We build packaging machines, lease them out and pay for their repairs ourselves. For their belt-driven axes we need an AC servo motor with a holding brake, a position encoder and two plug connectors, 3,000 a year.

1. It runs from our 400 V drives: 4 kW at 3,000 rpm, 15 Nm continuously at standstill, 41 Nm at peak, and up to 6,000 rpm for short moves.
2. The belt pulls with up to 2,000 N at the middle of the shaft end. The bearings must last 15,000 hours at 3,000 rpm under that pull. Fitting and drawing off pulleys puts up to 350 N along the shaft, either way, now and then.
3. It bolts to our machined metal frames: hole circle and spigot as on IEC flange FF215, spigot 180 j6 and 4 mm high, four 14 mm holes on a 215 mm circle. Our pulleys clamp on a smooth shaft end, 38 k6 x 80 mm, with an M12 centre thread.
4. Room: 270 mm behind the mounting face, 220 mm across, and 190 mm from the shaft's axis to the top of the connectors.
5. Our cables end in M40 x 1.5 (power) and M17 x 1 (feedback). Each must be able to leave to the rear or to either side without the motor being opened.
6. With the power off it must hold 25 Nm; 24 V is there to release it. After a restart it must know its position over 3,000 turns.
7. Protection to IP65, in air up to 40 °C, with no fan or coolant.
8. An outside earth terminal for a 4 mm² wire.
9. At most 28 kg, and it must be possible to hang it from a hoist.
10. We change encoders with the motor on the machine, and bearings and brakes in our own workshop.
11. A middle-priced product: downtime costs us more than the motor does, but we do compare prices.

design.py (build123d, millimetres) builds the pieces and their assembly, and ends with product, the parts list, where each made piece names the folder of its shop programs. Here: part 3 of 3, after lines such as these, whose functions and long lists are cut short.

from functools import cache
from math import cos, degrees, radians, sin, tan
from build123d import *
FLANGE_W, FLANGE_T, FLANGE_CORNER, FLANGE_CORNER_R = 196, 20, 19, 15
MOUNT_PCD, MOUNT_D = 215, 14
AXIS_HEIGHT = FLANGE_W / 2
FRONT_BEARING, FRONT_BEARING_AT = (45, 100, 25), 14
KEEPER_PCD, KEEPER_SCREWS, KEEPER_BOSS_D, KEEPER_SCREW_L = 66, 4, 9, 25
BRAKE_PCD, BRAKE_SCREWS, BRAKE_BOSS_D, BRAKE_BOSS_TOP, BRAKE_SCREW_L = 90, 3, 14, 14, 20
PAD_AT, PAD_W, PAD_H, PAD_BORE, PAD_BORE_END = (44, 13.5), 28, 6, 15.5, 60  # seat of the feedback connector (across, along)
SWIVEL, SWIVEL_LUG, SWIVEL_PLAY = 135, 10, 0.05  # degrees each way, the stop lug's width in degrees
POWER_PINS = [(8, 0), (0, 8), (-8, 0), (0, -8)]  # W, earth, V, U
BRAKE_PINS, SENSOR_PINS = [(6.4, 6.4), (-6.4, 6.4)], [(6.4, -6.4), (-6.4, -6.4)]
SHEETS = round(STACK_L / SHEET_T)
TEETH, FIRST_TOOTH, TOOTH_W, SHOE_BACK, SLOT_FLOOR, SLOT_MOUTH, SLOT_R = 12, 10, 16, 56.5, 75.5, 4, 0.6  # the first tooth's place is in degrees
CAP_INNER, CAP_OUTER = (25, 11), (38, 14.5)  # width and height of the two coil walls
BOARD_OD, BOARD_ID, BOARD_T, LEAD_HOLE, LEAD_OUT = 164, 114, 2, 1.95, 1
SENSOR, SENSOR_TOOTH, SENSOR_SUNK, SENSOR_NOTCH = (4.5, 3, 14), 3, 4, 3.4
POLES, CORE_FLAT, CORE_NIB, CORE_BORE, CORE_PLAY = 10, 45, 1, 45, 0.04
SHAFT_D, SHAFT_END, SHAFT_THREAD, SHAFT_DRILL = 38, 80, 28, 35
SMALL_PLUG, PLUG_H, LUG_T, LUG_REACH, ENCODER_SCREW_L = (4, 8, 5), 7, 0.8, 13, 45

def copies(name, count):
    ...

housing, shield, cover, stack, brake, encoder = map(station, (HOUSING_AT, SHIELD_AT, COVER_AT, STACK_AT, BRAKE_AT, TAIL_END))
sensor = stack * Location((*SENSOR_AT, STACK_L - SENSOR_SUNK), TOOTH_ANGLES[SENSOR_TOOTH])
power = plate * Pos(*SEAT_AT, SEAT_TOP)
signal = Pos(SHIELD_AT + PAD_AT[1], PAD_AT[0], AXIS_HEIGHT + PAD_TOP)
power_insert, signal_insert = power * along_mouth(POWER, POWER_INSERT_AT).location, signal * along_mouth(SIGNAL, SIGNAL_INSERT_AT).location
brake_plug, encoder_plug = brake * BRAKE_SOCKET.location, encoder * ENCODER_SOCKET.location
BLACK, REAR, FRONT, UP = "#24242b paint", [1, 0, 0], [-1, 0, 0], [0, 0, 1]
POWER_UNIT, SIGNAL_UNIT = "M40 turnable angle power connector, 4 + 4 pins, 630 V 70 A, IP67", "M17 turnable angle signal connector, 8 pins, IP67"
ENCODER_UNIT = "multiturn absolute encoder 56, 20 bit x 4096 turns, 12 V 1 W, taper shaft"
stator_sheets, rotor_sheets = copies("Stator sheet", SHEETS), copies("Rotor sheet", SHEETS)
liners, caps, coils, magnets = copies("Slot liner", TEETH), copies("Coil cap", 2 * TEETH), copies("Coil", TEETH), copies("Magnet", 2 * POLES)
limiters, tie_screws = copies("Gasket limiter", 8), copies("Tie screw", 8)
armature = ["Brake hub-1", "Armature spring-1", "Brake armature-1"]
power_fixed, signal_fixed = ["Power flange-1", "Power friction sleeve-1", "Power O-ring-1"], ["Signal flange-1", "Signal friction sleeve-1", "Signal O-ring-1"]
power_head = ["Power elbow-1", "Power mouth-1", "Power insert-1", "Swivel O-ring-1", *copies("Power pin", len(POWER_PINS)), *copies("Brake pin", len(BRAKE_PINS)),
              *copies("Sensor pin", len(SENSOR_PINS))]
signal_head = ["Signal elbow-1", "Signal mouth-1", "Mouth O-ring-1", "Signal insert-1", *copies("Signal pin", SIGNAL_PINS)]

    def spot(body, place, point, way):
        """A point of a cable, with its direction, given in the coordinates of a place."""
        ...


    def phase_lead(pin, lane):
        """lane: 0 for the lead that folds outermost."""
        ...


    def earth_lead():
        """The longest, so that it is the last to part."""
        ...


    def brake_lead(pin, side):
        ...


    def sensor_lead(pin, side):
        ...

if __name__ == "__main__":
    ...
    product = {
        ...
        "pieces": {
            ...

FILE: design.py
            "Encoder case": {"bought": ENCODER_UNIT, "finish": "aluminium", "grams": 190},
            "Encoder shaft": {"bought": ENCODER_UNIT, "finish": "steel", "grams": 25},
            "Encoder torque spring": {"bought": ENCODER_UNIT, "finish": "stainless steel", "grams": 6},
            "Power flange": {"bought": POWER_UNIT, "material": "zinc", "finish": BLACK, "grams": 55},
            "Power elbow": {"bought": POWER_UNIT, "material": "zinc", "finish": BLACK, "grams": 260},
            "Power mouth": {"bought": POWER_UNIT, "material": "zinc", "finish": "nickel", "grams": 33},
            "Power insert": {"bought": POWER_UNIT, "material": "PA6-GF30 V0", "finish": "black plastic", "grams": 22},
            "Power pin": {"bought": POWER_UNIT, "material": "brass", "finish": "brass", "grams": 3},
            "Brake pin": {"bought": POWER_UNIT, "material": "brass", "finish": "brass", "grams": 1},
            "Sensor pin": {"bought": POWER_UNIT, "material": "brass", "finish": "brass", "grams": 1},
            "Power friction sleeve": {"bought": POWER_UNIT, "material": "acetal (POM)", "finish": "white plastic", "grams": 3},
            "Swivel O-ring": {"bought": POWER_UNIT, "material": "rubber FKM", "finish": "black rubber"},
            "Power O-ring": {"bought": POWER_UNIT, "material": "rubber FKM", "finish": "black rubber"},
            "Signal flange": {"bought": SIGNAL_UNIT, "material": "zinc", "finish": BLACK, "grams": 9},
            "Signal elbow": {"bought": SIGNAL_UNIT, "material": "zinc", "finish": BLACK, "grams": 40},
            "Signal mouth": {"bought": SIGNAL_UNIT, "material": "zinc", "finish": "nickel", "grams": 6},
            "Signal insert": {"bought": SIGNAL_UNIT, "material": "PA6-GF30 V0", "finish": "black plastic", "grams": 2},
            "Signal pin": {"bought": SIGNAL_UNIT, "material": "brass", "finish": "brass"},
            "Signal friction sleeve": {"bought": SIGNAL_UNIT, "material": "acetal (POM)", "finish": "white plastic"},
            "Signal O-ring": {"bought": SIGNAL_UNIT, "material": "rubber FKM", "finish": "black rubber"},
            "Mouth O-ring": {"bought": SIGNAL_UNIT, "material": "rubber FKM", "finish": "black rubber"},
        },
        "bodies": {
            "frame": ["Flange-1"],
            "rotor": ["Shaft-1", *rotor_sheets, *magnets, "Magnet banding-1", *copies("Balancing disc", 2), "Front inner ring-1", "Rear inner ring-1",
                      "Hub circlip-1", "Rear circlip-1", "Key-1", *armature, "Encoder shaft-1", "Encoder screw-1"],
            "power elbow": power_head,
            "signal elbow": signal_head,
        },
        # Tie, keeper, brake and encoder screws are also set with thread-locking adhesive (18, 2, 8 and 5 Nm)
        "joins": [
            *[[a, b, "glue"] for sheets in (stator_sheets, rotor_sheets) for a, b in zip(sheets, sheets[1:])],  # bonding varnish
            *[[sheet, "Housing-1", "press"] for sheet in stator_sheets],  # shrunk in
            *[[c, "Stator resin-1", "glue"] for c in (stator_sheets[0], stator_sheets[-1], *liners, *caps, *coils, "Connection board-1", "Temperature sensor-1", "Sensor socket-1")],
            *[[c, "Connection board-1", "solder"] for c in (*coils, "Phase socket-1")],
            ["Temperature sensor-1", coils[SENSOR_TOOTH], "glue"],
            # The plugs hold by their sprung contacts and latches
            ["Phase plug-1", "Phase socket-1", "press"], ["Sensor plug-1", "Sensor socket-1", "press"], ["Brake plug-1", "Brake body-1", "press"], ["Encoder plug-1", "Encoder case-1", "press"],
            *[[m, rotor_sheets[(i // POLES * 2 + 1) * SHEETS // 4], "glue"] for i, m in enumerate(magnets)],
            *[["Magnet banding-1", m, "glue"] for m in magnets],
            *[[c, "Shaft-1", "glue"] for c in (*rotor_sheets, *copies("Balancing disc", 2))],  # retaining compound, so that the key has no backlash
            *[[c, "Shaft-1", "press"] for c in ("Front inner ring-1", "Rear inner ring-1", "Key-1", "Brake hub-1")],
            *[[c, "Shaft-1", "snap"] for c in ("Hub circlip-1", "Rear circlip-1")],
            *[[c, "Housing-1", "press"] for c in copies("Dowel", 2)],
            ["Brake guard-1", "Brake body-1", "glue"],
            ["Shaft seal-1", "Flange-1", "press"],
            ["Rating plate-1", "Housing-1", "glue"],
        ],
        "joints": [
            {"name": "shaft", "type": "hinge", "on": "frame", "moves": "rotor", "at": [FRONT_BEARING_AT + FRONT_BEARING[2] / 2, 0, AXIS_HEIGHT], "axis": REAR},
            {"name": "power swivel", "type": "hinge", "on": "frame", "moves": "power elbow", "at": list(power.position), "axis": UP, "range": [-SWIVEL, SWIVEL],
             "holds_by": ["Power friction sleeve-1", "Power elbow-1"]},
            {"name": "signal swivel", "type": "hinge", "on": "frame", "moves": "signal elbow", "at": list(signal.position), "axis": UP, "range": [-SWIVEL, SWIVEL],
             "holds_by": ["Signal friction sleeve-1", "Signal elbow-1"]},
        ],
        "stops": [{"joint": f"{kind.lower()} swivel", "at": end, "between": [f"{kind} elbow-1", f"{kind} flange-1"]} for kind in ("Power", "Signal") for end in (-SWIVEL, SWIVEL)],
        # 4 x 24 turns a phase, 1.18 Nm/A: 15 Nm at 13 A, 41 Nm at 40 A; 6,000 rpm on 400 V with 4 A of field weakening
        "drives": [{"joint": "shaft", "by": ["Coil-1", "Magnet-1"], "rated": 15, "peak": 41, "speed": 36000, "brake": True}],
        "tools": [{"on": "Shaft-1", "at": [-SHAFT_END / 2, 0, AXIS_HEIGHT], "payload_kg": 200}],  # no payload, but the greatest radial load on the shaft end
        # Rails, all from the drive in its cabinet, which also holds the fuses and the stop circuit:
        #   U, V, W   400 V inverter, 13 A, 40 A peak  M40 power pins, 2.5 mm2 leads, phase plug, board, twelve coils in star
        #   earth                                      M40 earth pin, 2.5 mm2 lead, lug under the inner earth screw; plate and connector through their bare seats; outer clamp on the flange
        #   brake     24 V, 1 A, releases              M40 brake pins, two 0.75 mm2 leads, brake plug
        #   sensor    Pt1000, the drive's isolated input   M40 sensor pins, two 0.25 mm2 leads, sensor plug and socket
        #   feedback  12 V, 0.1 A, and data            M17 pins, screened harness, encoder plug; its eight cores are drawn as one
        "cables": [
            *[{"d": 3, "finish": f"{colour} rubber", "through": phase_lead(POWER_PINS[pin], lane)} for lane, (pin, colour) in enumerate(((2, "black"), (3, "brown"), (0, "grey")))],
            {"d": 3, "finish": "green rubber", "through": earth_lead()},
            *[{"d": 1.8, "finish": f"{colour} rubber", "through": brake_lead(pin, side)} for pin, side, colour in zip(BRAKE_PINS, (1, -1), ("red", "blue"))],
            *[{"d": 1.2, "finish": "white rubber", "through": sensor_lead(pin, side)} for pin, side in zip(SENSOR_PINS, (1, -1))],
            *[{"d": 1.2, "finish": "white rubber", "through": [spot("frame", sensor, (across, 0, along), (0, 0, 1)) for along in (0, SENSOR_SUNK + CAP_OUTER[1] + BOARD_T)]} for across in (-0.8, 0.8)],
            {"d": 2.5, "finish": "grey rubber", "through": [
                spot("signal elbow", signal_insert, (0, 0, 0), (0, 0, -1)), spot("signal elbow", signal, (0, 0, 3), (0, 0, -1)),
                spot("frame", shield, (PAD_AT[0], 76, PAD_AT[1] + 1), (0, -1, 0.1)), spot("frame", shield, (PAD_AT[0] + 2, 56, 21), (0.25, -1, 0.4)),
                spot("frame", shield, (58, 20, 37), (0.15, -1, 0.6)), spot("frame", encoder_plug, (0, 0, PLUG_H), (0, 0, -1))]},
        ],
        "order": [
            {"group": "stator", "steps": [
                {"put": stator_sheets[:1]},
                *[{"put": [sheet], "from": REAR, "travel": 20} for sheet in stator_sheets[1:]],
                {"put": liners, "from": REAR, "travel": 70},
                {"put": caps[:TEETH], "from": FRONT, "travel": 20},
                {"put": caps[TEETH:], "from": REAR, "travel": 20},
                *[{"put": [c], "in_place": "wound"} for c in coils],
                {"put": ["Temperature sensor-1"], "from": REAR, "travel": 40},
                {"put": ["Connection board-1"], "from": REAR, "travel": 20},
                {"put": ["Phase socket-1", "Sensor socket-1"], "from": REAR, "travel": 20},
                {"put": ["Stator resin-1"], "in_place": "poured"}]},
            {"group": "wound housing", "steps": [
                {"put": ["Housing-1"]},
                {"put": ["@stator"], "from": FRONT, "travel": 130},  # clocked by the fixture; a few degrees off, its sockets still lie under the window
                {"put": ["Dowel-1"], "from": FRONT, "travel": 15},
                {"put": ["Dowel-2"], "from": REAR, "travel": 15}]},
            {"group": "shield", "steps": [
                {"put": ["Rear shield-1"]},
                {"put": ["Rear inner ring-1", "Rear outer ring-1"], "from": FRONT, "travel": 35},
                {"put": ["Bearing keeper-1"], "from": FRONT, "travel": 20},
                {"put": copies("Keeper screw", KEEPER_SCREWS), "from": REAR, "travel": 40},
                {"put": ["Brake shim-1"], "from": FRONT, "travel": 30},  # chosen by two depths: pole face to bearing, and armature to the shaft's shoulder
                {"put": ["Brake body-1", "Brake coil-1", "Brake magnet-1"], "from": FRONT, "travel": 30},
                {"put": copies("Brake screw", BRAKE_SCREWS), "from": REAR, "travel": 45},
                {"put": ["Housing O-ring-2"], "from": FRONT, "travel": 35}]},

            {"group": "rotor", "steps": [
                {"put": ["Shaft-1"]},
                {"put": ["Balancing disc-1"], "from": REAR, "travel": 165},
                *[{"put": [sheet], "from": REAR, "travel": 160} for sheet in rotor_sheets[:SHEETS // 2]],
                {"put": magnets[:POLES], "from": REAR, "travel": 160},
                *[{"put": [sheet], "from": REAR, "travel": 130} for sheet in rotor_sheets[SHEETS // 2:]],
                {"put": magnets[POLES:], "from": REAR, "travel": 130},
                {"put": ["Balancing disc-2"], "from": REAR, "travel": 100},
                {"put": ["Magnet banding-1"], "in_place": "wound"},
                {"put": ["Front inner ring-1", "Front outer ring-1"], "from": FRONT, "travel": 125},
                {"put": ["Key-1"], "from": UP, "travel": 45},
                {"put": armature, "from": REAR, "travel": 90},
                {"put": ["Hub circlip-1"], "from": REAR, "travel": 60},
                {"put": ["@shield"], "from": REAR, "travel": 60},  # pressed by the inner ring, through the shield's throat; the brake's gap lies open to a feeler
                {"put": ["Rear circlip-1"], "from": REAR, "travel": 20},
                {"put": ["Brake guard-1"], "from": FRONT, "travel": 240}]},
            {"group": "power head", "steps": [
                {"put": ["Adapter plate-1"]},
                {"put": power_fixed + power_head, "from": UP, "travel": 30},  # with its leads, plugs and lug, which pass the plate's bore one by one
                {"put": ["Power screw-2", "Power screw-3"], "from": UP, "travel": 80},
                *[{"put": [f"Power screw-{i}"], "path": [[0, 0, 13], [0, side * 30, 0]]} for i, side in ((1, 1), (4, -1))]]},
            {"put": ["Flange-1"]},
            {"put": ["Wave spring-1"], "from": REAR, "travel": 30},
            {"put": ["Bearing O-ring-1"], "from": REAR, "travel": 25},
            {"put": ["Housing O-ring-1"], "from": REAR, "travel": 15},
            {"put": ["@wound housing"], "from": REAR, "travel": 30},
            {"put": tie_screws[4:], "from": FRONT, "travel": 50},
            {"put": ["@rotor"], "from": REAR, "travel": 270},  # on guide rods in the tie threads, and a mandrel in the seal's seat
            {"put": tie_screws[:4], "from": REAR, "travel": 60},
            {"put": ["Encoder case-1", "Encoder shaft-1", "Encoder torque spring-1"], "from": REAR, "travel": 30},
            {"put": ["Encoder screw-1"], "from": REAR, "travel": 60},
            {"put": copies("Spring screw", 2), "from": REAR, "travel": 40},
            {"put": signal_fixed + signal_head, "from": UP, "travel": 20},  # its harness and plug go down the pad's bore
            {"put": copies("Signal screw", 4), "from": UP, "travel": 40},
            {"put": ["Encoder plug-1"], "from": [0, 1, 0], "travel": 70},
            {"put": ["Cover gasket-1"], "from": REAR, "travel": 30},
            {"put": limiters[:4], "from": REAR, "travel": 30},
            {"put": ["Encoder cover-1"], "from": REAR, "travel": 30},
            {"put": copies("Cover screw", 4), "from": REAR, "travel": 40},
            {"put": ["Plate gasket-1"], "from": UP, "travel": 20},
            {"put": limiters[4:], "from": UP, "travel": 20},
            # The power head lies beside the window on its service loops, which are folded in after the plugs
            {"put": ["Earth lug-1"], "from": UP, "travel": 20},
            {"put": ["Lock washer-1"], "from": UP, "travel": 20},
            {"put": ["Inner earth screw-1"], "from": UP, "travel": 20},
            {"put": ["Phase plug-1", "Sensor plug-1", "Brake plug-1"], "from": UP, "travel": 45},
            {"put": ["@power head"], "from": UP, "travel": 40},
            {"put": copies("Plate screw", 4), "from": UP, "travel": 80},
            {"put": ["Shaft seal-1"], "from": FRONT, "travel": 95},  # over a sleeve on the shaft's shoulder
            {"put": ["Earth plate-1"], "from": UP, "travel": 15},
            {"put": ["Earth saddle-1"], "from": UP, "travel": 15},
            {"put": ["Outer lock washer-1"], "from": UP, "travel": 15},
            {"put": ["Outer earth screw-1"], "from": UP, "travel": 25},
            {"put": ["Rating plate-1"], "from": [0, 1, 0], "travel": 15},
        ],
        "show": [
            {"move": {"power swivel": -SWIVEL, "signal swivel": SWIVEL}, "seconds": 1},
            {"move": {"power swivel": 0, "signal swivel": 0}, "seconds": 1},
            {"move": {"shaft": 180}, "seconds": 0.8},
            {"move": {"shaft": -180}, "seconds": 1},
            {"move": {"shaft": 1080}, "seconds": 2.4, "steady": True},
        ],
        "stands": False,
        "mounted": ["Flange-1"],
        "spec": {
            "grams": 25000,
            "size": [321.5, FLANGE_W, 276.2],
            "volts": 400, "watts": 4000, "ip": 65,
            "mates": [["Flange-1", f"PCD {MOUNT_PCD}"], ["Shaft-1", "M12"]],
            "loads": [{"on": "Shaft-1", "newtons": 2000, "way": [0, 0, -1], "at": [-SHAFT_END / 2, 0, AXIS_HEIGHT]}, {"joint": "shaft", "newton_metres": 41}],
        },
    }
